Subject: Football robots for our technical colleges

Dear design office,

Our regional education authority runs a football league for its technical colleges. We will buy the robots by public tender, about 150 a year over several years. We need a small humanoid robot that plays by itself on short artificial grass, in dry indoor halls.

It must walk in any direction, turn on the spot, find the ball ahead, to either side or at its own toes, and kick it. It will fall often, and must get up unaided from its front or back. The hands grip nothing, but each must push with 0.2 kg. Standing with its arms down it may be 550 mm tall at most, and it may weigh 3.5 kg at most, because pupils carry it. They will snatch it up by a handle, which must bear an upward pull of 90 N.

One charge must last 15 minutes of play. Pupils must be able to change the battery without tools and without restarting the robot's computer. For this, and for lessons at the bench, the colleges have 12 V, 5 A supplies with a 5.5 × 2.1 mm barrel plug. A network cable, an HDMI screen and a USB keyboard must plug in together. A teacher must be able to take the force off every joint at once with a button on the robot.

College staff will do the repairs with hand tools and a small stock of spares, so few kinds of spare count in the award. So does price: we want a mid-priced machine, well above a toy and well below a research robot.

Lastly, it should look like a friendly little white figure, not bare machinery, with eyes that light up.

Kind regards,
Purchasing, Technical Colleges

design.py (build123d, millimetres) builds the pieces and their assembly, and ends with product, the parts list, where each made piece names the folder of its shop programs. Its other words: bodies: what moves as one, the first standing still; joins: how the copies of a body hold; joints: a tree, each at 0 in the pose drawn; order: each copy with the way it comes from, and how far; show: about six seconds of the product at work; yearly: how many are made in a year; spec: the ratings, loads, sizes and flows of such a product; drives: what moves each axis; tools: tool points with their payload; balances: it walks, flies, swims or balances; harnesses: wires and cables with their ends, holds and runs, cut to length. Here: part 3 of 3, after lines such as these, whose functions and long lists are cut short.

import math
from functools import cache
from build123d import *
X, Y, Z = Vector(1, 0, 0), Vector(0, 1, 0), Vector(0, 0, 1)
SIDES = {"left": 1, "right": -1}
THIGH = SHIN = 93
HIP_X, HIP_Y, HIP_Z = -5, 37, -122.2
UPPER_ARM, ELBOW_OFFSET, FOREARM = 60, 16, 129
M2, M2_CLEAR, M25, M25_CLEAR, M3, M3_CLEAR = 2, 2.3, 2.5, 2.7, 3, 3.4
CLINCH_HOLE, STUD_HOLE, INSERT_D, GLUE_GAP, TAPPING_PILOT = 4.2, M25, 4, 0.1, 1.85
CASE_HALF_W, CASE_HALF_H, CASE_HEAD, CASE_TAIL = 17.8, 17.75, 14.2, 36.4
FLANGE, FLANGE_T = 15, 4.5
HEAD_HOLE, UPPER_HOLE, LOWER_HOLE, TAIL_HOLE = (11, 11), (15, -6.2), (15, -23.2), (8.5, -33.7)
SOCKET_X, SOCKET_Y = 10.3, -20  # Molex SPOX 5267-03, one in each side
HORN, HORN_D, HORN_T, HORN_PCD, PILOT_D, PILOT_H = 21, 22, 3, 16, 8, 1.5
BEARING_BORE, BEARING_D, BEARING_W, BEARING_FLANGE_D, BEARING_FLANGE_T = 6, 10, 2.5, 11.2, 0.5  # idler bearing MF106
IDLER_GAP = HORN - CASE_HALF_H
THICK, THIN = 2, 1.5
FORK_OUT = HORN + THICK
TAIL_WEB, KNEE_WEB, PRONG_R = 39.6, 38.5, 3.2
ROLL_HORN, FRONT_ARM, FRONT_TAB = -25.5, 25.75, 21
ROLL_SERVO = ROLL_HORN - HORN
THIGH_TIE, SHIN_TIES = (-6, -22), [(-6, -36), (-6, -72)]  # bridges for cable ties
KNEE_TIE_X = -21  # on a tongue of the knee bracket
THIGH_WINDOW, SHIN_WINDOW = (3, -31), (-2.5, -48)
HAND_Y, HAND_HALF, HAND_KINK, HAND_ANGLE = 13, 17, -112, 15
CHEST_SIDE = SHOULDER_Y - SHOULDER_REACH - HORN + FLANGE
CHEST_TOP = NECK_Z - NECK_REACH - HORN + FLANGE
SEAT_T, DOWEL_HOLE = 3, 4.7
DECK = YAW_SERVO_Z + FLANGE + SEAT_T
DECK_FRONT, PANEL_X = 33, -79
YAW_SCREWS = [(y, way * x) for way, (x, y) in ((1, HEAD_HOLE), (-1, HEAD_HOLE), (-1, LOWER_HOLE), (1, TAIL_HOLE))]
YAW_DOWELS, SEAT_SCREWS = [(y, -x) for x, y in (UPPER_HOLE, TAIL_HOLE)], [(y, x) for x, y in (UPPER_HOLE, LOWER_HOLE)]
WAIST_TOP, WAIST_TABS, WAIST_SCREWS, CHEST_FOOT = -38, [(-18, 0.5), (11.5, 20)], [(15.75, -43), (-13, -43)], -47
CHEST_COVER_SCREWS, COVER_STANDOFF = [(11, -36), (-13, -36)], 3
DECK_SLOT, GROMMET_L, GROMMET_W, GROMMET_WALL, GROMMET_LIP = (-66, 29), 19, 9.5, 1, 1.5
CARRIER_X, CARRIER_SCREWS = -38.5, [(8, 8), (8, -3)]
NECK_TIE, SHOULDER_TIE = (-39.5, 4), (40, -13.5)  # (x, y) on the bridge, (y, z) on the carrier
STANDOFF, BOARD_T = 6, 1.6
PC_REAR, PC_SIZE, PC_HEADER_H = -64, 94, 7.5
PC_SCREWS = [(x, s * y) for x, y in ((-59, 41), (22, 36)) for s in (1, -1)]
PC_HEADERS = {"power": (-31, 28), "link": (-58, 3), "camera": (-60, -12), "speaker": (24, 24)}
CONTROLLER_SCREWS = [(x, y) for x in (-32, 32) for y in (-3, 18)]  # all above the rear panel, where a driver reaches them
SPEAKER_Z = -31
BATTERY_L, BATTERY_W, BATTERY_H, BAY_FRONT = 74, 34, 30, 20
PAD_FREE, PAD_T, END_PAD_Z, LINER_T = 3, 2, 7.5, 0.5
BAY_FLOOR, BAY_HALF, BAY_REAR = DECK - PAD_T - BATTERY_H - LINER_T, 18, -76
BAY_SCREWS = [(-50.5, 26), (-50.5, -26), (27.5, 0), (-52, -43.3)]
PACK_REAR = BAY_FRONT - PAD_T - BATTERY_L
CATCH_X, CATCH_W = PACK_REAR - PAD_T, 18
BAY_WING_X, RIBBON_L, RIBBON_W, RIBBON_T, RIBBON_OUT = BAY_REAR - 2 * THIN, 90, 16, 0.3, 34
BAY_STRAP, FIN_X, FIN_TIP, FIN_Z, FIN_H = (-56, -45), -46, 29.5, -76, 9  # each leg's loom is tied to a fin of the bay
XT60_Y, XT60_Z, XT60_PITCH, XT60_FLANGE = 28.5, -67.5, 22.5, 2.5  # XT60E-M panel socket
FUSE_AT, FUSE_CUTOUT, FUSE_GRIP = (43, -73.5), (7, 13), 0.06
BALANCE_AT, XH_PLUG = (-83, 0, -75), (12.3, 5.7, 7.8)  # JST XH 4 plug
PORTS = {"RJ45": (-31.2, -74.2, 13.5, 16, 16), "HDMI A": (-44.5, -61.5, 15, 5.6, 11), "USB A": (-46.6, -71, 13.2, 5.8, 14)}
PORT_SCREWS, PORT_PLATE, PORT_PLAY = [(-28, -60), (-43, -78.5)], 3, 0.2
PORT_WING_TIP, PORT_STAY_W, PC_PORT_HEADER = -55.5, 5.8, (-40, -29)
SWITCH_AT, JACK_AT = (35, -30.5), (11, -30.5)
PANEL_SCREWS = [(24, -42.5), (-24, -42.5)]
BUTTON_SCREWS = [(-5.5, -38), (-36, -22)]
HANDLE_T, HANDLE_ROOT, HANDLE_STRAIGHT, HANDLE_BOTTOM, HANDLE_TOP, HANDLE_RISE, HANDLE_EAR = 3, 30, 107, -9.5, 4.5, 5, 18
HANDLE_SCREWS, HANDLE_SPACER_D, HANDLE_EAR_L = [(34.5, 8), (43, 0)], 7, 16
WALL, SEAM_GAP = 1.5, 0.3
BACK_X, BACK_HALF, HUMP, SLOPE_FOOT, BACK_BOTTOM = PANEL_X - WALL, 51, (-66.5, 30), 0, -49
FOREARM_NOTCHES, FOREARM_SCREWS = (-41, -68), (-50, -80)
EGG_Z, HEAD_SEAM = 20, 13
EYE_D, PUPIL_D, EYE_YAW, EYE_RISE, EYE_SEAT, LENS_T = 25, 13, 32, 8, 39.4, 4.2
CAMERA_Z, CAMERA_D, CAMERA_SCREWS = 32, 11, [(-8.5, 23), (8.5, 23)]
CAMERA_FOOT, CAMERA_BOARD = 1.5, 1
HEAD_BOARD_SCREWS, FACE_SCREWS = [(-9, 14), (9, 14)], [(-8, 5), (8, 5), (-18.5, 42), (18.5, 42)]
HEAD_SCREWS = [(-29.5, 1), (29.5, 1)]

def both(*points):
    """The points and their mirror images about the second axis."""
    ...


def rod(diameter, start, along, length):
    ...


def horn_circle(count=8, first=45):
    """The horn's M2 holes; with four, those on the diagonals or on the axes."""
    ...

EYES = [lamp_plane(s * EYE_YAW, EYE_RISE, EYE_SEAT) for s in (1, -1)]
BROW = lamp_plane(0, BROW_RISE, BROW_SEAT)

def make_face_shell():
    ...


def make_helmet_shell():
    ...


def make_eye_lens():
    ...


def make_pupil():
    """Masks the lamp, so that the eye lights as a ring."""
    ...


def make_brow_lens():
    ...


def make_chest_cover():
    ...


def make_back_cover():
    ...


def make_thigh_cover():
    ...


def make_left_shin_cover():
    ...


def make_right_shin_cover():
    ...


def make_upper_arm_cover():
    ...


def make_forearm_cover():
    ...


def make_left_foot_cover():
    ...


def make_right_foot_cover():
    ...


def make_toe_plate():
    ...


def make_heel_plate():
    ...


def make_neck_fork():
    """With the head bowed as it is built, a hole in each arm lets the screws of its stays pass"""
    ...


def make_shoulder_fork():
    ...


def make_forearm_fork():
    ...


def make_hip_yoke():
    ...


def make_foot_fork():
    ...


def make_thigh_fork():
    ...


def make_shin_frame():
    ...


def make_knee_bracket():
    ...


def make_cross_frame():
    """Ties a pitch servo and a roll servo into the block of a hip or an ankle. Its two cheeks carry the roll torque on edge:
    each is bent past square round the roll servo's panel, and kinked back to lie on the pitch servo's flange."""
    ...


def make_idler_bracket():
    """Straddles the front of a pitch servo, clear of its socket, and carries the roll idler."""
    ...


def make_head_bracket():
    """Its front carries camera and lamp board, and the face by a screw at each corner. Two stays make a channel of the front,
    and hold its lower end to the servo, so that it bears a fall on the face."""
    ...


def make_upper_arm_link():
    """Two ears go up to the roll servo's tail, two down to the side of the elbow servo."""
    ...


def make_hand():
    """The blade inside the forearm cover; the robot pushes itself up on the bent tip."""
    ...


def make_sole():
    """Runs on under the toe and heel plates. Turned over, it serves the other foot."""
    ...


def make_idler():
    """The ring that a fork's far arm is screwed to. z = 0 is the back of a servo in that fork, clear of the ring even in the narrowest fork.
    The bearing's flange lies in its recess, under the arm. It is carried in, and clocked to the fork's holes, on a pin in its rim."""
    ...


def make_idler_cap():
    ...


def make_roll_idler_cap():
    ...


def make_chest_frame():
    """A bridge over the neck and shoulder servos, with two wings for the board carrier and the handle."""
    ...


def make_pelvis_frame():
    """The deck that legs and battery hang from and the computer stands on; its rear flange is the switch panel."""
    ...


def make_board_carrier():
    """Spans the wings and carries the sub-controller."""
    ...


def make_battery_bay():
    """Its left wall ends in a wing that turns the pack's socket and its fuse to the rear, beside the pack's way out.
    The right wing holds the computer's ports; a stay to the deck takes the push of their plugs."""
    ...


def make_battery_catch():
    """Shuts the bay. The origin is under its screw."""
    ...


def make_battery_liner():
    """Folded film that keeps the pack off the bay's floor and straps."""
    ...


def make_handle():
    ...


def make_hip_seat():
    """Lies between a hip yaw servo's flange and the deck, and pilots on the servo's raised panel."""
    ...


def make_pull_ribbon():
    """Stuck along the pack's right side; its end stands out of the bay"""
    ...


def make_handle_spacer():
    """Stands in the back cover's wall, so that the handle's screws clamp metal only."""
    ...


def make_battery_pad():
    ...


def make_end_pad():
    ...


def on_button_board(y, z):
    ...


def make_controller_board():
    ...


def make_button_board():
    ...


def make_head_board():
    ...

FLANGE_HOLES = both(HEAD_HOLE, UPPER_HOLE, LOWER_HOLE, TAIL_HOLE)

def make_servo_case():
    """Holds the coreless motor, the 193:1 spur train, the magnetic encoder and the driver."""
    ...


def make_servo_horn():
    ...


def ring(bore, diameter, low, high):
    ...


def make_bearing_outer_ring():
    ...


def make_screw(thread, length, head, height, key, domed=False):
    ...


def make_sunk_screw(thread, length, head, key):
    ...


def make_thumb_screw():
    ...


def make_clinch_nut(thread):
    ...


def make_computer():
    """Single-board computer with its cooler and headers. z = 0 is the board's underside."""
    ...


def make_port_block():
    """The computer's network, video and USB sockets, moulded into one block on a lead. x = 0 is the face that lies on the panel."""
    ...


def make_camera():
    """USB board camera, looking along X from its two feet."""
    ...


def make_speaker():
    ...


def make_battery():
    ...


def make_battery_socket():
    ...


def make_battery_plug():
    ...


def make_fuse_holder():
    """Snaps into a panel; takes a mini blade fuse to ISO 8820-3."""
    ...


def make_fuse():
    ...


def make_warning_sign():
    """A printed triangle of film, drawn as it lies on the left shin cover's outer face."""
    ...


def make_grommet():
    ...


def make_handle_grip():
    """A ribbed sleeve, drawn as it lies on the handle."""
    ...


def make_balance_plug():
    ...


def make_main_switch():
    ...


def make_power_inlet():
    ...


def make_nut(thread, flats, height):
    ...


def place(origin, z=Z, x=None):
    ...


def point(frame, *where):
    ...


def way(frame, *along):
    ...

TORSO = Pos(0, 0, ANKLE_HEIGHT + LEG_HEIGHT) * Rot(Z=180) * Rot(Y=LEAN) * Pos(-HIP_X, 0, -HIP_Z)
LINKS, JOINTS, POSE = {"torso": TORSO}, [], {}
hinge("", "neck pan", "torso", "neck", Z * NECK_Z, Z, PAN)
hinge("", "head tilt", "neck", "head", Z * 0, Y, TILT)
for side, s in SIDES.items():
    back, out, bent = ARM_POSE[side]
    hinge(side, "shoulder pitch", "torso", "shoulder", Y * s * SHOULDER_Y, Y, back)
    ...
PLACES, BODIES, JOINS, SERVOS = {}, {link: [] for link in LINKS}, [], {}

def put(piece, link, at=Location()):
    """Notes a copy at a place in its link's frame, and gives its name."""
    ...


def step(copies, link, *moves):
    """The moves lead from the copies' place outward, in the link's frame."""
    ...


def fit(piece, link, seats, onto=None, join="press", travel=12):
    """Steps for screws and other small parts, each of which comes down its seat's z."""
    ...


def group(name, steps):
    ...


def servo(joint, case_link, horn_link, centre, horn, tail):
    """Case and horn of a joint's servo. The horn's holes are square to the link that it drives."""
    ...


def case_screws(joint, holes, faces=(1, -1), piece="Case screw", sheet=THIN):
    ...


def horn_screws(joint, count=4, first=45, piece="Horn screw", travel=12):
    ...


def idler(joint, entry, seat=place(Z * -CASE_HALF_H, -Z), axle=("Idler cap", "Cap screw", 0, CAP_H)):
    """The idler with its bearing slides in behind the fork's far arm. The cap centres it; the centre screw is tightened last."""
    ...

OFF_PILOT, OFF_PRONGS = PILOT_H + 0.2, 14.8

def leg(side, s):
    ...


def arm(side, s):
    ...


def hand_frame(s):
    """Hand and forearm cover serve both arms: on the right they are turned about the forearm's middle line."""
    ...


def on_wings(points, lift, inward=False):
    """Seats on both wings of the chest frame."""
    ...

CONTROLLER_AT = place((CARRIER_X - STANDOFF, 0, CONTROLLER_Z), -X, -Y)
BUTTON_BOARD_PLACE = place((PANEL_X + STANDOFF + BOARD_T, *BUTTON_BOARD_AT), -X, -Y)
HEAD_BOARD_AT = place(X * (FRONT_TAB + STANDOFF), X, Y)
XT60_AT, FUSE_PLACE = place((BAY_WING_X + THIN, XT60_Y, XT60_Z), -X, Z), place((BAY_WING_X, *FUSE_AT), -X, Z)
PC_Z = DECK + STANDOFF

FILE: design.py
def chest():
    frame, carrier = put("Chest frame", "torso"), put("Board carrier", "torso")
    steps = [{"put": [frame]}, *fit("Clinch nut M3", "torso", on_wings(HANDLE_SCREWS, -THIN, True), frame),
             *fit("Cover standoff", "torso", [place((x, s * CHEST_SIDE, z), Y * s) for s in (1, -1) for x, z in CHEST_COVER_SCREWS], frame)]
    for side, s in SIDES.items():
        joint = f"{side} shoulder pitch"
        steps += [step(servo(joint, "torso", f"{side} shoulder", Y * s * (CHEST_SIDE - FLANGE), Y * s, -Z), "torso", Y * -s * 8, X * 45),
                  *case_screws(joint, both(UPPER_HOLE, LOWER_HOLE), [1], "Low case screw")]
    return group("chest", [
        *steps, step(servo("neck pan", "torso", "neck", Z * (CHEST_TOP - FLANGE), Z, -X), "torso", Z * -8, X * 60),
        *case_screws("neck pan", both(UPPER_HOLE, LOWER_HOLE), [1], "Low case screw"),
        group("sub-controller", [
            {"put": [carrier]}, *fit("Clinch nut M2.5", "torso", on_wings(CARRIER_SCREWS, -2 * THIN, True), carrier),
            *fit("Standoff", "torso", [CONTROLLER_AT * Pos(x, y, -STANDOFF) for x, y in CONTROLLER_SCREWS], carrier),
            *fit("Controller board", "torso", [CONTROLLER_AT]), *fit("Frame screw", "torso", [CONTROLLER_AT * Pos(x, y, BOARD_T) for x, y in CONTROLLER_SCREWS])]),
        step("@sub-controller", "torso", Z * -75), *fit("Frame screw", "torso", on_wings(CARRIER_SCREWS, 0))])


def pelvis():
    deck, bay = put("Pelvis frame", "torso"), put("Battery bay", "torso")
    studs = [XT60_AT * place((k * XT60_PITCH / 2, 0, THIN), -Z) for k in (1, -1)]
    button_seats = [BUTTON_BOARD_PLACE * Pos(*on_button_board(*screw)) for screw in BUTTON_SCREWS]
    steps = [
        {"put": [deck]}, *fit("Standoff", "torso", [Pos(x, y, DECK) for x, y in PC_SCREWS] + [place((PANEL_X, y, z), X) for y, z in BUTTON_SCREWS], deck),
        *fit("Clinch nut M2.5", "torso", [place((x, s * (CHEST_SIDE - THICK), z), Y * -s) for s in (1, -1) for x, z in WAIST_SCREWS], deck),
        *fit("Button board", "torso", [BUTTON_BOARD_PLACE], travel=-20), *fit("Frame screw", "torso", [seat * Rot(X=180) for seat in button_seats]),
        *fit("Main switch", "torso", [place((PANEL_X, *SWITCH_AT), -X, Z)], deck, "snap", 15),
        *fit("Power inlet", "torso", [place((PANEL_X, *JACK_AT), -X)], travel=18), *fit("Inlet nut", "torso", [place((PANEL_X + THICK, *JACK_AT), X, Z)]),
        *fit("Speaker", "torso", [place((DECK_FRONT + THICK, 0, SPEAKER_Z), X)], deck, "glue"),
        *fit("Grommet", "torso", [Pos(DECK_SLOT[0], s * DECK_SLOT[1], DECK) for s in (1, -1)], deck, "snap"),
        *fit("Battery pad", "torso", [place((BAY_FRONT - 32, 0, DECK), -Z)], deck, "glue"),
        group("bay", [{"put": [bay]}, *fit("Battery liner", "torso", [Pos(Z * BAY_FLOOR)], bay, "glue", 40),
                      *fit("End pad", "torso", [place((BAY_FRONT, 0, BAY_FLOOR + END_PAD_Z), -X)], bay, "glue"),
                      *fit("Socket stud", "torso", studs, bay, travel=-12), *fit("Battery socket", "torso", [XT60_AT], travel=-20),
                      *fit("Socket nut", "torso", [stud * Pos(Z * (THIN + XT60_FLANGE)) * Rot(Z=30) for stud in studs]),
                      *fit("Fuse holder", "torso", [FUSE_PLACE], bay, "snap", 15),
                      step(put("Port block", "torso", Pos(X * (BAY_WING_X + THIN))), "torso", X * 4, Z * -40),
                      *fit("Chest screw", "torso", [place((BAY_WING_X, y, z), -X) for y, z in PORT_SCREWS])]),
        step("@bay", "torso", Z * -20), *fit("Sheet screw", "torso", [place((x, y, DECK - THIN), -Z) for x, y in BAY_SCREWS])]
    for side, s in SIDES.items():
        hip, limb = Pos(HIP_X, s * HIP_Y, DECK), leg(side, s)
        limb["steps"] += [*fit("Hip seat", "torso", [hip * place(Z * -SEAT_T, Z, -Y)]),
                          *fit("Cap screw", "torso", [hip * Pos(x, s * y) for x, y in YAW_DOWELS]),
                          *fit("Seat screw", "torso", [hip * Pos(x, s * y) for x, y in SEAT_SCREWS])]
        steps += [limb, step(f"@{side} leg", "torso", Z * -45), *fit("Deck screw", "torso", [hip * Pos(x, s * y, THICK) for x, y in YAW_SCREWS])]
    return [*steps, step(put("Computer", "torso", Pos(Z * PC_Z)), "torso", X * -1, Z * 45),
            *fit("Frame screw", "torso", [Pos(x, y, PC_Z + BOARD_T) for x, y in PC_SCREWS])]


def head():
    bracket, face, flange = put("Head bracket", "head"), put("Face shell", "head"), FRONT_TAB + THIN
    lenses = fit("Eye lens", "head", [eye.location for eye in EYES], face, "glue")
    pupils = [fit("Pupil", "head", [eye.location * Pos(Z * LENS_T / 2)], f"Eye lens-{k}", "glue")[0] for k, eye in enumerate(EYES, 1)]
    return [
        step(put("Neck fork", "neck"), "neck", Z * 20), *horn_screws("neck pan"),
        step(servo("head tilt", "head", "neck", Z * 0, Y, Z), "neck", Y * -OFF_PILOT, Z * 45), *horn_screws("head tilt"), *idler("head tilt", -X),
        group("face", [
            {"put": [bracket]}, *fit("Standoff", "head", [place((FRONT_TAB, y, z), X) for y, z in HEAD_BOARD_SCREWS], bracket),
            *fit("Clinch nut M2.5", "head", [place((FRONT_TAB, y, z), -X) for y, z in CAMERA_SCREWS], bracket, travel=4),
            step(put("Camera", "head", Pos(X * flange)), "head", X * 15),
            *fit("Low case screw", "head", [place((flange + CAMERA_FOOT + CAMERA_BOARD, y, z), X) for y, z in CAMERA_SCREWS]),
            *fit("Head board", "head", [HEAD_BOARD_AT], travel=20), *fit("Frame screw", "head", [HEAD_BOARD_AT * Pos(y, z, BOARD_T) for y, z in HEAD_BOARD_SCREWS]),
            step(face, "head", X * 45), *fit("Tapping screw", "head", [place((FRONT_TAB, y, z), -X) for y, z in FACE_SCREWS]),
            *lenses, *pupils, *fit("Brow lens", "head", [BROW.location], face, "glue")]),
        step("@face", "head", X * 5, (X + Z) * 40), *case_screws("head tilt", both(TAIL_HOLE)), *case_screws("head tilt", [HEAD_HOLE], piece="Low case screw")]


def covers():
    steps = []
    for side, s in SIDES.items():
        upper, fore, hand = f"{side} upper arm", f"{side} forearm", hand_frame(s)
        steps += [step(put("Upper arm cover", upper, Rot(Z=90 - 90 * s)), upper, Y * s * 50),
                  *fit("Low case screw", upper, [place((k * (FLANGE + WALL), s * y, z), X * k) for k in (1, -1) for y, z in (UPPER_HOLE, LOWER_HOLE)]),
                  step(put("Forearm cover", fore, hand), fore, Z * -125),
                  *fit("Tapping screw", fore, [hand * place((-ELBOW_OFFSET, HAND_Y, z), -Y) for z in FOREARM_SCREWS])]
    catch_at = Pos(CATCH_X - CATCH_W / 2, 0, BAY_FLOOR)
    catch, pack = put("Battery catch", "torso", catch_at), put("Battery", "torso", Pos(BAY_FRONT - PAD_T, 0, BAY_FLOOR + LINER_T))
    handle, grip = put("Handle", "torso"), put("Handle grip", "torso")
    JOINS.append([grip, handle, "glue"])
    JOINS.append(["Battery plug-1", "Battery socket-1", "press"])  # plugged: its sprung contacts hold it
    return [
        *steps, step(put("Helmet shell", "head"), "head", X * -60),
        *fit("Tapping screw", "head", [place((HEAD_SEAM - WALL, y, z), -X) for y, z in HEAD_SCREWS], travel=55),
        step(put("Chest cover", "torso"), "torso", X * 80),
        *fit("Chest screw", "torso", [place((x, s * (CHEST_SIDE + COVER_STANDOFF + WALL), z), Y * s) for s in (1, -1) for x, z in CHEST_COVER_SCREWS]),
        step(put("Back cover", "torso"), "torso", X * -5, Vector(-60, 0, 15)),
        *fit("Sheet screw", "torso", [place((BACK_X, y, z), -X) for y, z in PANEL_SCREWS]),
        *fit("Handle spacer", "torso", on_wings(HANDLE_SCREWS, 0)),
        group("handle", [{"put": [handle]}, {"put": [grip], "along": handle}]),
        step("@handle", "torso", X * -50), *fit("Handle screw", "torso", on_wings(HANDLE_SCREWS, WALL + HANDLE_T)),
        *fit("Fuse", "torso", [FUSE_PLACE], "Fuse holder-1"),
        group("pack", [{"put": [pack]}, *fit("Pull ribbon", "torso", [place((PACK_REAR, -BATTERY_W / 2, BAY_FLOOR + BATTERY_H / 2), -Y)], pack, "glue")]),
        step("@pack", "torso", X * -110), *fit("Battery plug", "torso", [XT60_AT]),
        group("catch", [{"put": [catch]}, *fit("Clinch nut M3", "torso", [catch_at * Pos(Z * THIN)], catch),
                        *fit("End pad", "torso", [place((CATCH_X, 0, BAY_FLOOR + END_PAD_Z), X)], catch, "glue")]),
        step("@catch", "torso", X * -30), *fit("Catch screw", "torso", [catch_at * place(Z * -THIN, -Z)]),
        *fit("Balance plug", "torso", [place(BALANCE_AT, -X)])]  # it hangs on its lead


ORDER = [
    *pelvis(), chest(), step("@chest", "torso", Z * 50),
    *fit("Frame screw", "torso", [place((x, s * (CHEST_SIDE + THIN), z), Y * s) for s in (1, -1) for x, z in WAIST_SCREWS]),
    *arm("left", 1), *arm("right", -1), *head(), *covers()]

# ---- Wiring
# SOURCE, 9.9 to 12.6 V: the pack through the 15 A blade fuse beside its socket and an ideal diode, and the 12 V inlet through a limiter of 3.5 A; the pack gives the rest.
#   Walking takes 4 A and getting up 11 A; the feed and its plugs bear 15 A without end, and the 29 A of twenty stalled servos until the fuse opens.
# VIN, from the inlet ahead of its limiter or else from SOURCE, through a resettable fuse and the main switch ("Switch lead"): the logic and the computer, 1.1 A ("Computer supply").
# +5V, 0.3 A, from a step-down converter: lamps and microphones by "Head". The camera takes 5 V from the computer by its screened cable.
# VDD, from SOURCE through a transistor with soft start and fast stop, off with the main switch and while reset is pressed ("Buttons"). It feeds seven chains of three
#   servos at most, each through a resettable 2.6 A fuse. A servo takes 0.36 A at rated torque and 1.4 A at stall, which its own overload cut-out ends.
#   Each servo has its own driver and encoder, and passes supply and data on through its second socket.
def spot(link, *where):
    return point(LINKS[link], *where)


def end(copy, link, by, at, out, row, **more):
    return {"on": copy, "by": by, "at": spot(link, at), "out": way(LINKS[link], out), "row": way(LINKS[link], row), **more}


def socket(joint, facing, **more):
    """The servo's bus socket that faces that way in its link."""
    unit = SERVOS[joint]
    case = Plane(unit["case"])
    return end(unit["copies"][0], unit["case link"], "SPOX 3", case.origin + case.y_dir * SOCKET_Y + facing * SOCKET_X, facing, case.y_dir, keyed=BUS_KEY, **more)


def header(ref, **more):
    return {"board": "Controller board-1", "ref": ref, **more}


def computer(name, by):
    return end("Computer-1", "torso", by, (*PC_HEADERS[name], PC_Z + PC_HEADER_H), Z, Y)


def tie(copy, link, at, along):
    return {"tie": copy, "at": spot(link, at), "along": way(LINKS[link], along)}


def harness(name, after, a, b, via, wires, lay=None, **holds):
    """A lead from plug to plug, pin for pin. wires: net, size and colour, amps."""
    return {"name": name, "after": after, "ends": {"a": a, "b": b}, "holds": holds, "runs": [{"via": ["a", *via, "b"], **(lay or {})}],
            "wires": [[net, f"a.{pin}", f"b.{pin}", size, amps] for pin, (net, size, amps) in enumerate(wires, 1) if net]}


def bus(amps, kind="flex", supply="VDD"):
    """AWG22 bears 5 A, behind a 2.6 A fuse. Thin-walled PTFE wire passes between a block and its fork."""
    return [(net, f"AWG22 {kind} black", load) for net, load in (("GND", amps), (supply, amps), ("DATA", 0.01))]


def pair(plus, minus, gauge, amps, colour="black"):
    return [(plus, f"AWG{gauge} red", amps), (minus, f"AWG{gauge} {colour}", amps)]


def signals(*nets):
    return [(net, f"AWG28 flex {colour}", 0.2) for net, colour in zip(nets, ("red", "black", "white", "green", "blue"))]


def side_spots(link, s, *points):
    """Points of a left limb's lead, mirrored for the right."""
    return [spot(link, x, s * y, z) for x, y, z in points]


def case_tie(joint, s, at, along, **more):
    """A tie through a free hole of that servo's flange, given for a left limb."""
    unit = SERVOS[joint]
    at, along = (Vector(x, s * y, z) for x, y, z in (at, along))
    return {**tie(unit["copies"][0], unit["case link"], at, along.normalized()), **more}

def leg_loom(side, s, k):
    """Brings a leg its two supplies. It is tied on both sides of each joint, so that no plug takes a pull or a bend."""
    hip, thigh, yaw, roll = (f"{side} {name}" for name in ("hip block", "thigh", "hip yaw", "hip roll"))
    branches = {"yaw": (1, 5 + k), "roll": (2, 5 + k), "knee": (3, 8 + k)}  # servos, fuse
    return {
        "name": f"{side.title()} leg loom", "after": f"@{thigh}",
        "ends": {"ctl": header(f"J{5 + k}", keyed=BUS_KEY, after="@chest"), "yaw": socket(yaw, Y * s), "roll": socket(roll, Y * s), "knee": socket(f"{side} knee", X)},
        "holds": {"y": {"at": spot("torso", -58, s * 36, -59), "along": way(TORSO, X)},
                  "p": tie("Battery bay-1", "torso", (FIN_X - LOOM_LIFT, s * (FIN_TIP - 1.5), FIN_Z), -Z),
                  "h": case_tie(roll, s, (ROLL_SERVO - FLANGE_MID, CASE_HALF_W + LOOM_LIFT, -TIE_HOLE), -Z),
                  "t": tie(f"Thigh fork-{k}", thigh, (THIGH_TIE[0], s * BESIDE, THIGH_TIE[1]), -Z)},
        "runs": [["ctl", 46, *side_spots("torso", s, (-64, 27, -37), (-67, 33.5, -50)), "y"],
                 ["y", 48, *side_spots("torso", s, (-44, 48, -65), (-33, 56, -69.6)), "yaw"], ["y", 25, "p"],
                 {"via": ["p", 120, *side_spots(hip, s, (-48, -14, 32), (-48, 4, 26), (-46, 22, 20), (-56, 24, 8)), "h"], **BRAIDED},
                 ["h", 28, *side_spots(hip, s, (-55, 22, -18)), "roll"],
                 {"via": ["h", 100, *side_spots(hip, s, (-52, BESIDE, -22), (-32, BESIDE, -16)), *side_spots(thigh, s, (-14, BESIDE, -6)),
                          "t", 83, *side_spots(thigh, s, (-6, BESIDE, -41), (-2, BESIDE, -50), (8, 23, -53.5), (16, 15, -55), (17.5, 4, -62)), "knee"], **BRAIDED}],
        "wires": [[net, f"ctl.{pin}", f"{branch}.{n}", size, amps] for branch, (servos, fuse) in branches.items()
                  for n, (pin, (net, size, amps)) in enumerate(zip(LOOM_PINS[branch], bus(servos * SERVO_AMPS, supply=f"VDD{fuse}>VDD")), 1)]}


def leg_leads(side, s, k):
    hip, thigh, shin, ankle = (f"{side} {link}" for link in ("hip block", "thigh", "shin", "ankle block"))
    name, out, built = side.title(), Y * s, BODIES[ankle][-1]
    return [
        leg_loom(side, s, k),
        harness(f"{name} hip block lead", f"@{side} hip pitch servo", socket(f"{side} hip roll", -out), socket(f"{side} hip pitch", -X),
                [54, *side_spots(hip, s, (-42, -20.5, -18), (-29, -21.5, -16), (-21, -18, -16), (-20, -5, -19))], bus(SERVO_AMPS, "PTFE"), DRESSED),
        {**harness(f"{name} shin lead", built, socket(f"{side} knee", -X), socket(f"{side} ankle roll", out), [], bus(2 * SERVO_AMPS),
                   k=tie(f"Knee bracket-{k}", thigh, (KNEE_TIE_X, 0, KNEE_WEB - THIGH - TIE_LIFT), -X),
                   r=case_tie(f"{side} ankle roll", s, (ROLL_SERVO - FLANGE + FLANGE_T + TIE_LIFT, 16.5, TIE_HOLE), Z),
                   t=tie(f"Shin frame-{k}", shin, (SHIN_TIES[0][0], s * (HORN - TIE_LIFT), SHIN_TIES[0][1]), -Z),
                   u=tie(f"Shin frame-{k}", shin, (SHIN_TIES[1][0], s * BESIDE, SHIN_TIES[1][1]), -Z)),
         "runs": [{"via": ["a", 36, *side_spots(thigh, s, (-19, 0, -73), (-20, 7, -66), (-13, 6, -59), (-14, 0, -56.5)), "k"], **DRESSED},
                  {"via": ["k", 93, *side_spots(thigh, s, (-31, -4, -63), (-29, -6, -80)), *side_spots(shin, s, (-12, 10, -18)),
                           "t", 38, *side_spots(shin, s, (SHIN_WINDOW[0], 22, SHIN_WINDOW[1])),
                           "u", 87, *side_spots(ankle, s, (-16, BESIDE, 4), (-34, 26, -2), (-48, 23, -8)), "r"], **BRAIDED},
                  {"via": ["r", 22, *side_spots(ankle, s, (-54, 17.5, 14), (-50, 18.5, 19)), "b"], **DRESSED}]},
        harness(f"{name} ankle block lead", f"@{side} ankle pitch servo", socket(f"{side} ankle roll", -out), socket(f"{side} ankle pitch", -X),
                [55, *side_spots(ankle, s, (-44, -19, 19), (-39, -18, 12), (-32, -19.5, 9.5), (-24, -17, 9.8), (-21, -12, 14), (-19, -4, 18))], bus(SERVO_AMPS, "PTFE"), DRESSED)]


def arm_leads(side, s, k):
    name, upper, out = side.title(), f"{side} upper arm", Y * s
    return [
        harness(f"{name} arm feed", "@sub-controller", header(f"J{3 + k}", keyed=BUS_KEY), socket(f"{side} shoulder pitch", X),
                [120, *side_spots("torso", s, (-60, 35, -9), (-50, 41, -22), (-30, 39, -31), (-12, 36.5, -35), (12, 36.5, -35), (19, 36.5, -27))],
                bus(3 * SERVO_AMPS, supply=f"VDD{3 + k}>VDD")),
        harness(f"{name} shoulder lead", "@sub-controller", socket(f"{side} shoulder pitch", -X), {**socket(f"{side} shoulder roll", -out), "after": f"@{side} arm"},
                [34, *side_spots("torso", s, (-22, 33, -18), (-31, 31, -15)),
                 "t", 174, *side_spots("torso", s, (-37, 58, -12), (-50, 72, 4), (-36, 70, 22)), *side_spots(upper, s, (-36, -22, -8)), "u", 28], bus(2 * SERVO_AMPS), BRAIDED,
                u=case_tie(f"{side} shoulder roll", s, (-FLANGE_MID, -CASE_HALF_W - TIE_LIFT, -TIE_HOLE), (4, 0, -1), after=f"@{side} arm"),
                t=tie("Board carrier-1", "torso", (CARRIER_X + TIE_LIFT, s * SHOULDER_TIE[0], SHOULDER_TIE[1]), out)),
        harness(f"{name} upper arm lead", SERVOS[f"{side} elbow"]["copies"][0], socket(f"{side} shoulder roll", out, after=f"@{side} elbow servo"), socket(f"{side} elbow", Z),
                [41, *side_spots(upper, s, (0, 18, -26), (-1, 12, -34.5), (-3, 3, -38))], bus(SERVO_AMPS))]


def torso_spots(*points):
    return [spot("torso", *p) for p in points]


DRESSED, BRAIDED, TWISTED, TIE_LIFT = {"dressed": True}, {"cover": "braid"}, {"cover": "twisted"}, 2
LOOM_LIFT, BESIDE, FLANGE_MID, TIE_HOLE = 2.8, FORK_OUT + TIE_LIFT, FLANGE - FLANGE_T / 2, -UPPER_HOLE[1]
SERVO_AMPS, BUS_KEY = 0.36, "one bus: any plug may take any socket"
LOOM_PINS = {"yaw": (7, 5, 9), "roll": (4, 6, 8), "knee": (3, 1, 10)}  # ground, supply and data of each branch, in a leg's JST PHD 2x5 plug
HEAD_NETS = ("+5V", "GND", "LAMPS", "MIC_DATA", "MIC_CLK")
CAMERA_CORES = [("VBUS", "red", 0.2), ("D-", "white", 0.02), ("D+", "green", 0.02), ("GND", "black", 0.2)]
PLUG_X, TAGS_X = BAY_WING_X + THIN - 12, BAY_WING_X + 11
HARNESSES = [
    *(lead for k, (side, s) in enumerate(SIDES.items(), 1) for lead in leg_leads(side, s, k) + arm_leads(side, s, k)),
    harness("Neck feed", "@sub-controller", header("J8", keyed=BUS_KEY), socket("neck pan", Y),
            [65, *torso_spots((-59, 22, 17), (-47, 24, 21), (-35, 24, 16), (-27, 21, 5))], bus(2 * SERVO_AMPS, supply="VDD8>VDD")),
    harness("Neck lead", "@face", socket("neck pan", -Y), socket("head tilt", -X),
            [70, *torso_spots((-27, -21, 5), (-35, -21, 15), (-45, -18, 21), (-52, -11, 21.5)),
             "t", 108, spot("torso", -31, -4, 30), spot("head", -30, -8, -14), "u", 26, spot("head", -21, -8, 17)], bus(SERVO_AMPS), BRAIDED,
            u=case_tie("head tilt", 1, (-CASE_HALF_W - TIE_LIFT, -FLANGE_MID, TIE_HOLE), Z),
            t=tie("Chest frame-1", "torso", (NECK_TIE[0], -NECK_TIE[1], CHEST_TOP + THIN + TIE_LIFT), X)),
    {"name": "Head", "after": "@face",
     "ends": {"ctl": header("J11"), "pc": computer("camera", "JST ZH 4"), "lamps": {"board": "Head board-1", "ref": "J1"},
              "cam": end("Camera-1", "head", "JST ZH 4", (FRONT_TAB + THIN - 2, 0, CAMERA_Z + 12.5), -X, Y)},
     "holds": {"y": {"at": spot("torso", -54, 4, 21), "along": way(TORSO, X)}, "t": tie("Chest frame-1", "torso", (*NECK_TIE, CHEST_TOP + THIN + 2), X),
               "u": tie("Head bracket-1", "head", (-7, 0, TAIL_WEB + THIN + 2), X)},
     "runs": [["ctl", 12, "y"], ["pc", 70, *torso_spots((-64, -8, -20), (-68, -4, 5)), "y"], {"via": ["y", 14.6, "t"], **BRAIDED},
              {"via": ["t", 170, *torso_spots((-29, 6, 30), (-34, 18, 46)), spot("head", -38, 6, -10), spot("head", -34, -2, 28), "u"], **BRAIDED},
              ["u", 26, "cam"], ["u", 60, spot("head", 4, 12, 44), spot("head", 8, 24, 32), spot("head", 14, 21, 22), "lamps"]],
     "wires": [[net, f"ctl.{pin}", f"lamps.{pin}", size, amps] for pin, (net, size, amps) in enumerate(signals(*HEAD_NETS), 1)],
     # The camera's lead is of the kind that passes a notebook's hinge: a 90 ohm star quad of FEP wires, in a served screen that bears twist
     "cables": [{"kind": "4x0.035 screened robot cable", "d": 1.6, "from": "pc", "to": "cam",
                 "cores": [[net, str(pin), str(pin), colour, amps] for pin, (net, colour, amps) in enumerate(CAMERA_CORES, 1)]}]},
    harness("Battery lead", "Battery plug-1", end("Battery-1", "torso", "lead", (PACK_REAR, 4, -60), -X, Z, pitch=3),
            end("Battery socket-1", "torso", "XT60", (PLUG_X, XT60_Y, XT60_Z), -X, Z, drawn="Battery plug-1"),
            [70, *torso_spots((-80, 4, -61), (-94, 9, -63), (-100, 19, -66))], pair("BAT+", "GND", "16 silicone", 11)),
    harness("Balance lead", "Balance plug-1", end("Battery-1", "torso", "lead", (PACK_REAR, 10, -69), -X, Y, pitch=1.3),
            end("Balance plug-1", "torso", "JST XH 4", BALANCE_AT, -X, Y, drawn="Balance plug-1"),
            [54, *torso_spots((-76, 12, -70), (-90, 7, -73))], [(f"CELL{k}", f"AWG26 silicone {colour}", 0.1) for k, colour in enumerate(("black", "black", "black", "red"))]),
    {"name": "Battery feed", "after": "Fuse holder-1",
     "ends": {"plus": end("Battery socket-1", "torso", "solder", (TAGS_X + 0.5, XT60_Y, XT60_Z + 3.6), X, Z),
              "minus": end("Battery socket-1", "torso", "solder", (TAGS_X + 0.5, XT60_Y, XT60_Z - 3.6), X, Z),
              "line": end("Fuse holder-1", "torso", "solder", (TAGS_X, FUSE_AT[0], FUSE_AT[1] + 4), X, Z),
              "load": end("Fuse holder-1", "torso", "solder", (TAGS_X, FUSE_AT[0], FUSE_AT[1] - 4), X, Z), "ctl": header("J1", after="@chest")},
     "holds": {},
     "runs": [["plus", 28, spot("torso", -58, 36, -66.5), "line"],
              ["minus", 100, *torso_spots((-57, 26, -66), (-66.5, 24, -52), (-67, 22, -30), (-75, 21, -10)), "ctl"],
              ["load", 115, *torso_spots((-54, 39, -74), (-54, 32, -61), (-66.5, 27.5, -52), (-67, 25.5, -30), (-75, 24, -10)), "ctl"]],
     "wires": [["PACK+", "plus.1", "line.1", "AWG16 silicone red", 11], ["BAT+", "load.1", "ctl.2", "AWG16 silicone red", 11],
               ["GND", "minus.1", "ctl.1", "AWG16 silicone black", 11]]},
    harness("Inlet lead", "@chest", end("Power inlet-1", "torso", "solder", (PANEL_X + 13, *JACK_AT), X, Y, pitch=3.5), header("J2"),
            [51, *torso_spots((-59, 6, -25), (-67, -4, -16), (-71, -12, -10))], pair("DC+", "GND", "20 silicone", 4.9)),
    harness("Switch lead", "@chest", end("Main switch-1", "torso", "solder", (PANEL_X + 11, *SWITCH_AT), X, Z, pitch=5), header("J3", keyed="red housing"),
            [50, *torso_spots((-63, 39, -25), (-68, 35, -14), (-69, 24, -6))], pair("VIN", "SWITCH_IN", "22 silicone", 1.4, "red")),
    harness("Computer supply", "@chest", header("J9", keyed="white housing"), computer("power", "JST XH 2"),
            [55, *torso_spots((-59, 38, -25), (-46, 43, -25))], pair("VIN", "GND", "22 flex", 1.1)),
    harness("Computer link", "@chest", header("J10"), computer("link", "JST PH 4"), [29, *torso_spots((-61, -4, -25), (-58, 1, -25))],
            [(net, f"AWG28 flex {colour}", 0.02) for net, colour in ((None, ""), ("D-", "white"), ("D+", "green"), ("GND", "black"))], TWISTED),
    {"name": "Port lead", "after": "Computer-1",
     "ends": {"ports": end("Port block-1", "torso", "lead", (BAY_WING_X + 12, -27, PORTS["RJ45"][1] + PORTS["RJ45"][3] / 2), Z, Y),
              "pc": end("Computer-1", "torso", "DF13 2x15", (*PC_PORT_HEADER, PC_Z + 4.1), -X, Y)},
     "holds": {}, "runs": [["ports", 48, *torso_spots((-67, -26, -50), (-58, -28, -40.5)), "pc"]],
     "cables": [{"kind": kind, "d": d, "from": "ports", "to": "pc", "amps": amps} for kind, d, amps in (("HDMI cable", 2, 0.05), ("USB cable", 1.8, 0.5), ("Cat6", 2, 0.05))]},
    harness("Buttons", "@chest", header("J12", keyed="by length"), {"board": "Button board-1", "ref": "J1"}, [40], signals("GND", "MODE", "START", "RESET")),
    harness("Speaker lead", "Computer-1", end("Speaker-1", "torso", "lead", (DECK_FRONT - 1, 0, SPEAKER_Z), -X, Y, pitch=2), computer("speaker", "JST PH 2"),
            [38, *torso_spots((25, 8, -25), (24, 19, -26))], pair("SPK+", "SPK-", 28, 0.3)),
]


def copies(piece, shape):
    return [at * shape for at in PLACES[piece]]


if __name__ == "__main__":
    assembly = Compound(children=[
        *copies("Chest frame", make_chest_frame()),  # Chest frame
        *copies("Pelvis frame", make_pelvis_frame()),  # Pelvis frame
        *copies("Board carrier", make_board_carrier()),  # Board carrier
        *copies("Battery bay", make_battery_bay()),  # Battery bay
        *copies("Battery catch", make_battery_catch()),  # Battery catch
        *copies("Handle", make_handle()),  # Handle
        *copies("Neck fork", make_neck_fork()),  # Neck fork
        *copies("Head bracket", make_head_bracket()),  # Head bracket
        *copies("Shoulder fork", make_shoulder_fork()),  # Shoulder fork
        *copies("Upper arm link", make_upper_arm_link()),  # Upper arm link
        *copies("Forearm fork", make_forearm_fork()),  # Forearm fork
        *copies("Hand", make_hand()),  # Hand
        *copies("Hip yoke", make_hip_yoke()),  # Hip yoke
        *copies("Cross frame", make_cross_frame()),  # Cross frame
        *copies("Idler bracket", make_idler_bracket()),  # Idler bracket
        *copies("Thigh fork", make_thigh_fork()),  # Thigh fork
        *copies("Knee bracket", make_knee_bracket()),  # Knee bracket
        *copies("Shin frame", make_shin_frame()),  # Shin frame
        *copies("Foot fork", make_foot_fork()),  # Foot fork
        *copies("Sole", make_sole()),  # Sole
        *copies("Face shell", make_face_shell()),  # Face shell
        *copies("Helmet shell", make_helmet_shell()),  # Helmet shell
        *copies("Chest cover", make_chest_cover()),  # Chest cover
        *copies("Back cover", make_back_cover()),  # Back cover
        *copies("Upper arm cover", make_upper_arm_cover()),  # Upper arm cover
        *copies("Forearm cover", make_forearm_cover()),  # Forearm cover
        *copies("Thigh cover", make_thigh_cover()),  # Thigh cover
        *copies("Left shin cover", make_left_shin_cover()),  # Left shin cover
        *copies("Right shin cover", make_right_shin_cover()),  # Right shin cover
        *copies("Left foot cover", make_left_foot_cover()),  # Left foot cover
        *copies("Right foot cover", make_right_foot_cover()),  # Right foot cover
        *copies("Toe plate", make_toe_plate()),  # Toe plate
        *copies("Heel plate", make_heel_plate()),  # Heel plate
        *copies("Pupil", make_pupil()),  # Pupil
        *copies("Eye lens", make_eye_lens()),  # Eye lens
        *copies("Brow lens", make_brow_lens()),  # Brow lens
        *copies("Idler", make_idler()),  # Idler
        *copies("Idler cap", make_idler_cap()),  # Idler cap
        *copies("Roll idler cap", make_roll_idler_cap()),  # Roll idler cap
        *copies("Hip seat", make_hip_seat()),  # Hip seat
        *copies("Handle spacer", make_handle_spacer()),  # Handle spacer
        *copies("Battery pad", make_battery_pad()),  # Battery pad
        *copies("End pad", make_end_pad()),  # End pad
        *copies("Battery liner", make_battery_liner()),  # Battery liner
        *copies("Pull ribbon", make_pull_ribbon()),  # Pull ribbon
        *copies("Controller board", make_controller_board()),  # Controller board
        *copies("Button board", make_button_board()),  # Button board
        *copies("Head board", make_head_board()),  # Head board
        *copies("Servo case", make_servo_case()),  # Servo case
        *copies("Servo horn", make_servo_horn()),  # Servo horn
        *copies("Computer", make_computer()),  # Computer
        *copies("Port block", make_port_block()),  # Port block
        *copies("Camera", make_camera()),  # Camera
        *copies("Speaker", make_speaker()),  # Speaker
        *copies("Battery", make_battery()),  # Battery
        *copies("Battery socket", make_battery_socket()),  # Battery socket
        *copies("Battery plug", make_battery_plug()),  # Battery plug
        *copies("Balance plug", make_balance_plug()),  # Balance plug
        *copies("Fuse holder", make_fuse_holder()),  # Fuse holder
        *copies("Fuse", make_fuse()),  # Fuse
        *copies("Grommet", make_grommet()),  # Grommet
        *copies("Warning sign", make_warning_sign()),  # Warning sign
        *copies("Handle grip", make_handle_grip()),  # Handle grip
        *copies("Main switch", make_main_switch()),  # Main switch
        *copies("Power inlet", make_power_inlet()),  # Power inlet
        *copies("Idler bearing inner ring", ring(BEARING_BORE, 7.4, IDLER_GAP - BEARING_W, IDLER_GAP)),  # Idler bearing inner ring
        *copies("Idler bearing outer ring", make_bearing_outer_ring()),  # Idler bearing outer ring
        *copies("Horn screw", make_screw(M2, 4, 3.8, 2, 1.5)),  # Horn screw
        *copies("Case screw", make_screw(M25, 6, 4.5, 2.5, 2)),  # Case screw
        *copies("Cap screw", make_screw(M25, 8, 4.5, 2.5, 2)),  # Cap screw
        *copies("Sunk screw", make_sunk_screw(M2, 4, 2.24 * M2, 1.3)),  # Sunk screw
        *copies("Seat screw", make_screw(M25, 8, 4.7, 1.4, 1.5, domed=True)),  # Seat screw
        *copies("Low case screw", make_screw(M25, 6, 4.7, 1.4, 1.5, domed=True)),  # Low case screw
        *copies("Frame screw", make_screw(M25, 5, 4.7, 1.4, 1.5, domed=True)),  # Frame screw
        *copies("Sheet screw", make_screw(M2, 4, 4, 1.6, None, domed=True)),  # Sheet screw
        *copies("Chest screw", make_screw(M25, 4, 4.7, 1.4, 1.5, domed=True)),  # Chest screw
        *copies("Inlet nut", make_nut(8, 13, 4)),  # Inlet nut
        *copies("Socket stud", rod(M25, Z * 0, Z, 6)),  # Socket stud
        *copies("Socket nut", make_nut(M25, 5, 2)),  # Socket nut
        *copies("Deck screw", make_screw(M25, 10, 4.7, 1.4, 1.5, domed=True)),  # Deck screw
        *copies("Turf screw", make_screw(M3, 8, 5.5, 3, 2.5)),  # Turf screw
        *copies("Handle screw", make_screw(M3, 8, 5.7, 1.65, 2, domed=True)),  # Handle screw
        *copies("Catch screw", make_thumb_screw()),  # Catch screw
        *copies("Tapping screw", make_screw(2.2, 6.5, 4.2, 1.8, None)),  # Tapping screw
        *copies("Clinch nut M2.5", make_clinch_nut(M25)),  # Clinch nut M2.5
        *copies("Clinch nut M3", make_clinch_nut(M3)),  # Clinch nut M3
        *copies("Standoff", ring(M25, CLINCH_HOLE, 0, STANDOFF)),  # Standoff
        *copies("Cover standoff", ring(M25, CLINCH_HOLE, 0, COVER_STANDOFF)),  # Cover standoff
        *copies("Insert", ring(M3, INSERT_D, -4, 0)),  # Insert
    ])


def made(names, material, finish):
    return {name: {"folder": name.lower().replace(" ", "_"), "material": material, "finish": finish} for name in names}


def tapped(size, pitch, holes):
    return [{"male": False, "d": size, "pitch": pitch, "from": [x, y, z0], "to": [x, y, z1]} for x, y, z0, z1 in holes]


def posed(angles):
    return {name: round(angle - POSE[name], 1) for name, angle in angles.items()}


def leg_pose(side, *angles):
    return {f"{side} {joint}": angle for joint, angle in zip(("hip yaw", "hip roll", "hip pitch", "knee", "ankle pitch", "ankle roll"), angles)}


SERVO_NAME = "bus servo actuator Dynamixel MX-28T 12 V 2.5 N m, 193:1, with horn"
BEARING_NAME = "ball bearing MF106 6 x 10 x 2.5, flanged"
CASE_THREADS = [(x, y, s * FLANGE, s * (FLANGE - FLANGE_T)) for s in (1, -1) for x, y in FLANGE_HOLES] + [(0, 0, -CASE_HALF_H, 6 - CASE_HALF_H)]

product = {
    "name": "Small humanoid soccer robot",
    "yearly": 150,
    "balances": True,
    "pieces": {
        **made(["Chest frame", "Pelvis frame", "Board carrier", "Battery bay", "Battery catch", "Handle", "Neck fork", "Head bracket", "Shoulder fork",
                "Upper arm link", "Forearm fork", "Hand", "Hip yoke", "Cross frame", "Thigh fork", "Knee bracket", "Shin frame", "Foot fork", "Sole",
                "Idler bracket", "Hip seat"], "aluminium 5052-H32", "black anodised"),
        **made(["Face shell", "Helmet shell", "Chest cover", "Back cover", "Upper arm cover", "Forearm cover", "Thigh cover", "Left shin cover",
                "Right shin cover"], "resin", "white plastic"),
        **made(["Left foot cover", "Right foot cover", "Toe plate", "Heel plate", "Pupil"], "resin", "black plastic"),
        **made(["Eye lens", "Brow lens"], "resin", "clear"),
        **made(["Idler", "Idler cap", "Roll idler cap", "Handle spacer"], "aluminium 6061-T6", "aluminium"),
        **made(["Battery pad", "End pad"], "foam", "black foam"),
        **made(["Battery liner"], "PC", "black plastic"),
        **made(["Pull ribbon"], "fabric", "black fabric"),
        **made(["Controller board", "Button board", "Head board"], "FR4", "green plastic"),
        "Servo case": {"bought": SERVO_NAME, "finish": "black plastic", "material": "PA6-GF30", "grams": 68, "threads": tapped(M25, 0.45, CASE_THREADS)},
        "Servo horn": {"bought": SERVO_NAME, "finish": "aluminium", "material": "aluminium 7075-T6", "grams": 4,
                       "threads": tapped(M2, 0.4, [(x, y, HORN, HORN - HORN_T) for x, y in horn_circle()])},
        "Idler bearing inner ring": {"bought": BEARING_NAME, "finish": "steel", "material": "bearing steel 100Cr6", "grams": 0.2},
        "Idler bearing outer ring": {"bought": BEARING_NAME, "finish": "steel", "material": "bearing steel 100Cr6", "grams": 0.4},
        "Computer": {"bought": "single-board computer, Atom N2600, 12 V 10 W, unregulated input 8 to 15 V, with cooler and wireless card", "finish": "dark green plastic", "material": "FR4", "grams": 130},
        "Port block": {"bought": "panel port block of the single-board computer: RJ45, HDMI and USB-A sockets on a lead", "finish": "black plastic", "material": "PBT-GF30",
                       "grams": 10, "threads": [{"male": False, "d": M25, "pitch": 0.45, "from": [0, y, z], "to": [PORT_PLATE, y, z]} for y, z in PORT_SCREWS]},
        "Camera": {"bought": "USB board camera, 2 megapixels, 5 V 1 W", "finish": "black plastic", "material": "ABS", "grams": 9},
        "Speaker": {"bought": "loudspeaker 28 mm, 8 ohm 1 W", "finish": "black plastic", "material": "ABS", "grams": 6},
        "Battery": {"bought": "lithium polymer battery pack 3S 11.1 V 1800 mAh 20C with protection circuit", "finish": "#1c2748 plastic", "material": "PVC", "grams": 140},
        "Battery socket": {"bought": "XT60E panel socket, 30 A", "finish": "yellow plastic", "material": "PA6", "grams": 5},
        "Battery plug": {"bought": "XT60 plug, 30 A", "finish": "yellow plastic", "material": "PA6", "grams": 4},
        "Balance plug": {"bought": "JST XH 4 plug", "finish": "white plastic", "material": "PA6", "grams": 0.5},
        "Fuse holder": {"bought": "snap-in panel holder for a mini blade fuse, 20 A", "finish": "black plastic", "material": "PA6", "grams": 2},
        "Fuse": {"bought": "mini blade fuse ISO 8820-3, 15 A", "finish": "blue plastic", "material": "PA6", "grams": 0.5},
        "Grommet": {"bought": "oval grommet for a 19 x 9.5 slot in 2 mm sheet", "finish": "black rubber", "material": "rubber EPDM", "grams": 0.6},
        "Warning sign": {"bought": "self-adhesive warning sign ISO 7010-W024, crushing of hands, 25 mm side", "finish": "yellow plastic", "material": "PVC", "grams": 0.1},
        "Handle grip": {"bought": "ribbed rubber sleeve, 10 mm bore", "finish": "black rubber", "material": "rubber EPDM", "grams": 5},
        "Main switch": {"bought": "rocker switch KCD11, 12 V 6 A", "finish": "black plastic", "material": "PA6", "grams": 2},
        "Power inlet": {"bought": "JACK 5.5x2.1"},
        "Inlet nut": {"bought": "ISO4035 M8x1"},
        # Machine screws go in with a thread locker that is safe on plastics
        "Horn screw": {"bought": "ISO4762 M2x4", "finish": "zinc steel"},
        "Case screw": {"bought": "ISO4762 M2.5x6", "finish": "blackened steel"},
        "Cap screw": {"bought": "ISO4762 M2.5x8"},
        "Sunk screw": {"bought": "ISO10642 M2x4", "finish": "zinc steel"},
        "Seat screw": {"bought": "ISO7380 M2.5x8", "finish": "blackened steel"},
        "Low case screw": {"bought": "ISO7380 M2.5x6", "finish": "blackened steel"},
        "Frame screw": {"bought": "ISO7380 M2.5x5", "finish": "blackened steel"},
        "Sheet screw": {"bought": "ISO7045 M2x4", "finish": "blackened steel"},
        "Chest screw": {"bought": "ISO7380 M2.5x4", "finish": "blackened steel"},
        "Socket stud": {"bought": "STUD M2.5x6"},
        "Socket nut": {"bought": "ISO4032 M2.5"},
        "Deck screw": {"bought": "ISO7380 M2.5x10", "finish": "blackened steel"},
        "Turf screw": {"bought": "ISO4762 M3x8", "finish": "zinc steel"},
        "Handle screw": {"bought": "ISO7380 M3x8", "finish": "blackened steel"},
        "Catch screw": {"bought": "knurled thumb screw DIN 653 M3x5", "finish": "blackened steel", "material": "free-cutting steel 11SMnPb30", "grams": 2.4,
                        "threads": [{"male": True, "d": M3, "pitch": 0.5, "from": [0, 0, 0], "to": [0, 0, -5]}]},
        "Tapping screw": {"bought": "TAPPING 2.2x6.5"},
        "Clinch nut M2.5": {"bought": "CLINCH M2.5"},
        "Clinch nut M3": {"bought": "CLINCH M3"},
        "Standoff": {"bought": f"STANDOFF M2.5x{STANDOFF}"},
        "Cover standoff": {"bought": f"STANDOFF M2.5x{COVER_STANDOFF}"},
        "Insert": {"bought": "INSERT M3x4"},  # a knurled insert bonded with epoxy, as resin does not melt
    },
    "bodies": BODIES,
    "joins": JOINS,  # "press" on nuts, studs and standoffs is self-clinching: the sheet flows into their groove
    "joints": JOINTS,
    # 2.5 N m at stall and 55 rpm unloaded; a fifth of stall without end
    "drives": [{"joint": joint, "by": unit["copies"], "rated": 0.5, "peak": 2.5, "speed": 330, "brake": False} for joint, unit in SERVOS.items()],
    "tools": [{"on": f"Hand-{k}", "at": point(LINKS[f"{side} forearm"], -ELBOW_OFFSET, s * 10, -FOREARM), "payload_kg": 0.2} for k, (side, s) in enumerate(SIDES.items(), 1)],
    "order": ORDER,
    "harnesses": HARNESSES,
    "spec": {"grams": 3000, "volts": 12, "loads": [{"on": "Handle-1", "newtons": 90, "way": [0, 0, 1]}]},
    "show": [
        {"light": True, "move": posed({"neck pan": -55, "head tilt": 0}), "seconds": 0.6},
        {"move": posed({"neck pan": 55}), "seconds": 0.7},
        {"move": posed({**POSE, **leg_pose("right", 20, 8, 68, 100, 43, -8), "left shoulder pitch": 20, "right shoulder pitch": 65, "right shoulder roll": 35}), "seconds": 0.7},
        {"move": posed(POSE), "seconds": 0.5},
        {"move": posed({**leg_pose("left", 8, 6, 35, 105, 65, -6), "left shoulder pitch": -10, "left shoulder roll": 45, "right shoulder roll": 45}), "seconds": 0.7},
        {"move": posed(leg_pose("left", 8, 6, 72, 95, 35, -6)), "seconds": 0.25},
        {"move": posed({**leg_pose("left", 8, 6, 80, 15, -15, -6), "left shoulder pitch": 60, "right shoulder pitch": -30, "head tilt": 15}), "seconds": 0.4},
        {"move": posed(leg_pose("left", 0, 0, 66, 85, 30, 0)), "seconds": 0.4},
        {"move": posed({**POSE, "head tilt": -10, "left shoulder pitch": -140, "right shoulder pitch": -140, "left elbow": 30, "right elbow": 30}), "seconds": 1.1},
        {"move": posed(POSE), "seconds": 1.2},
    ],
}
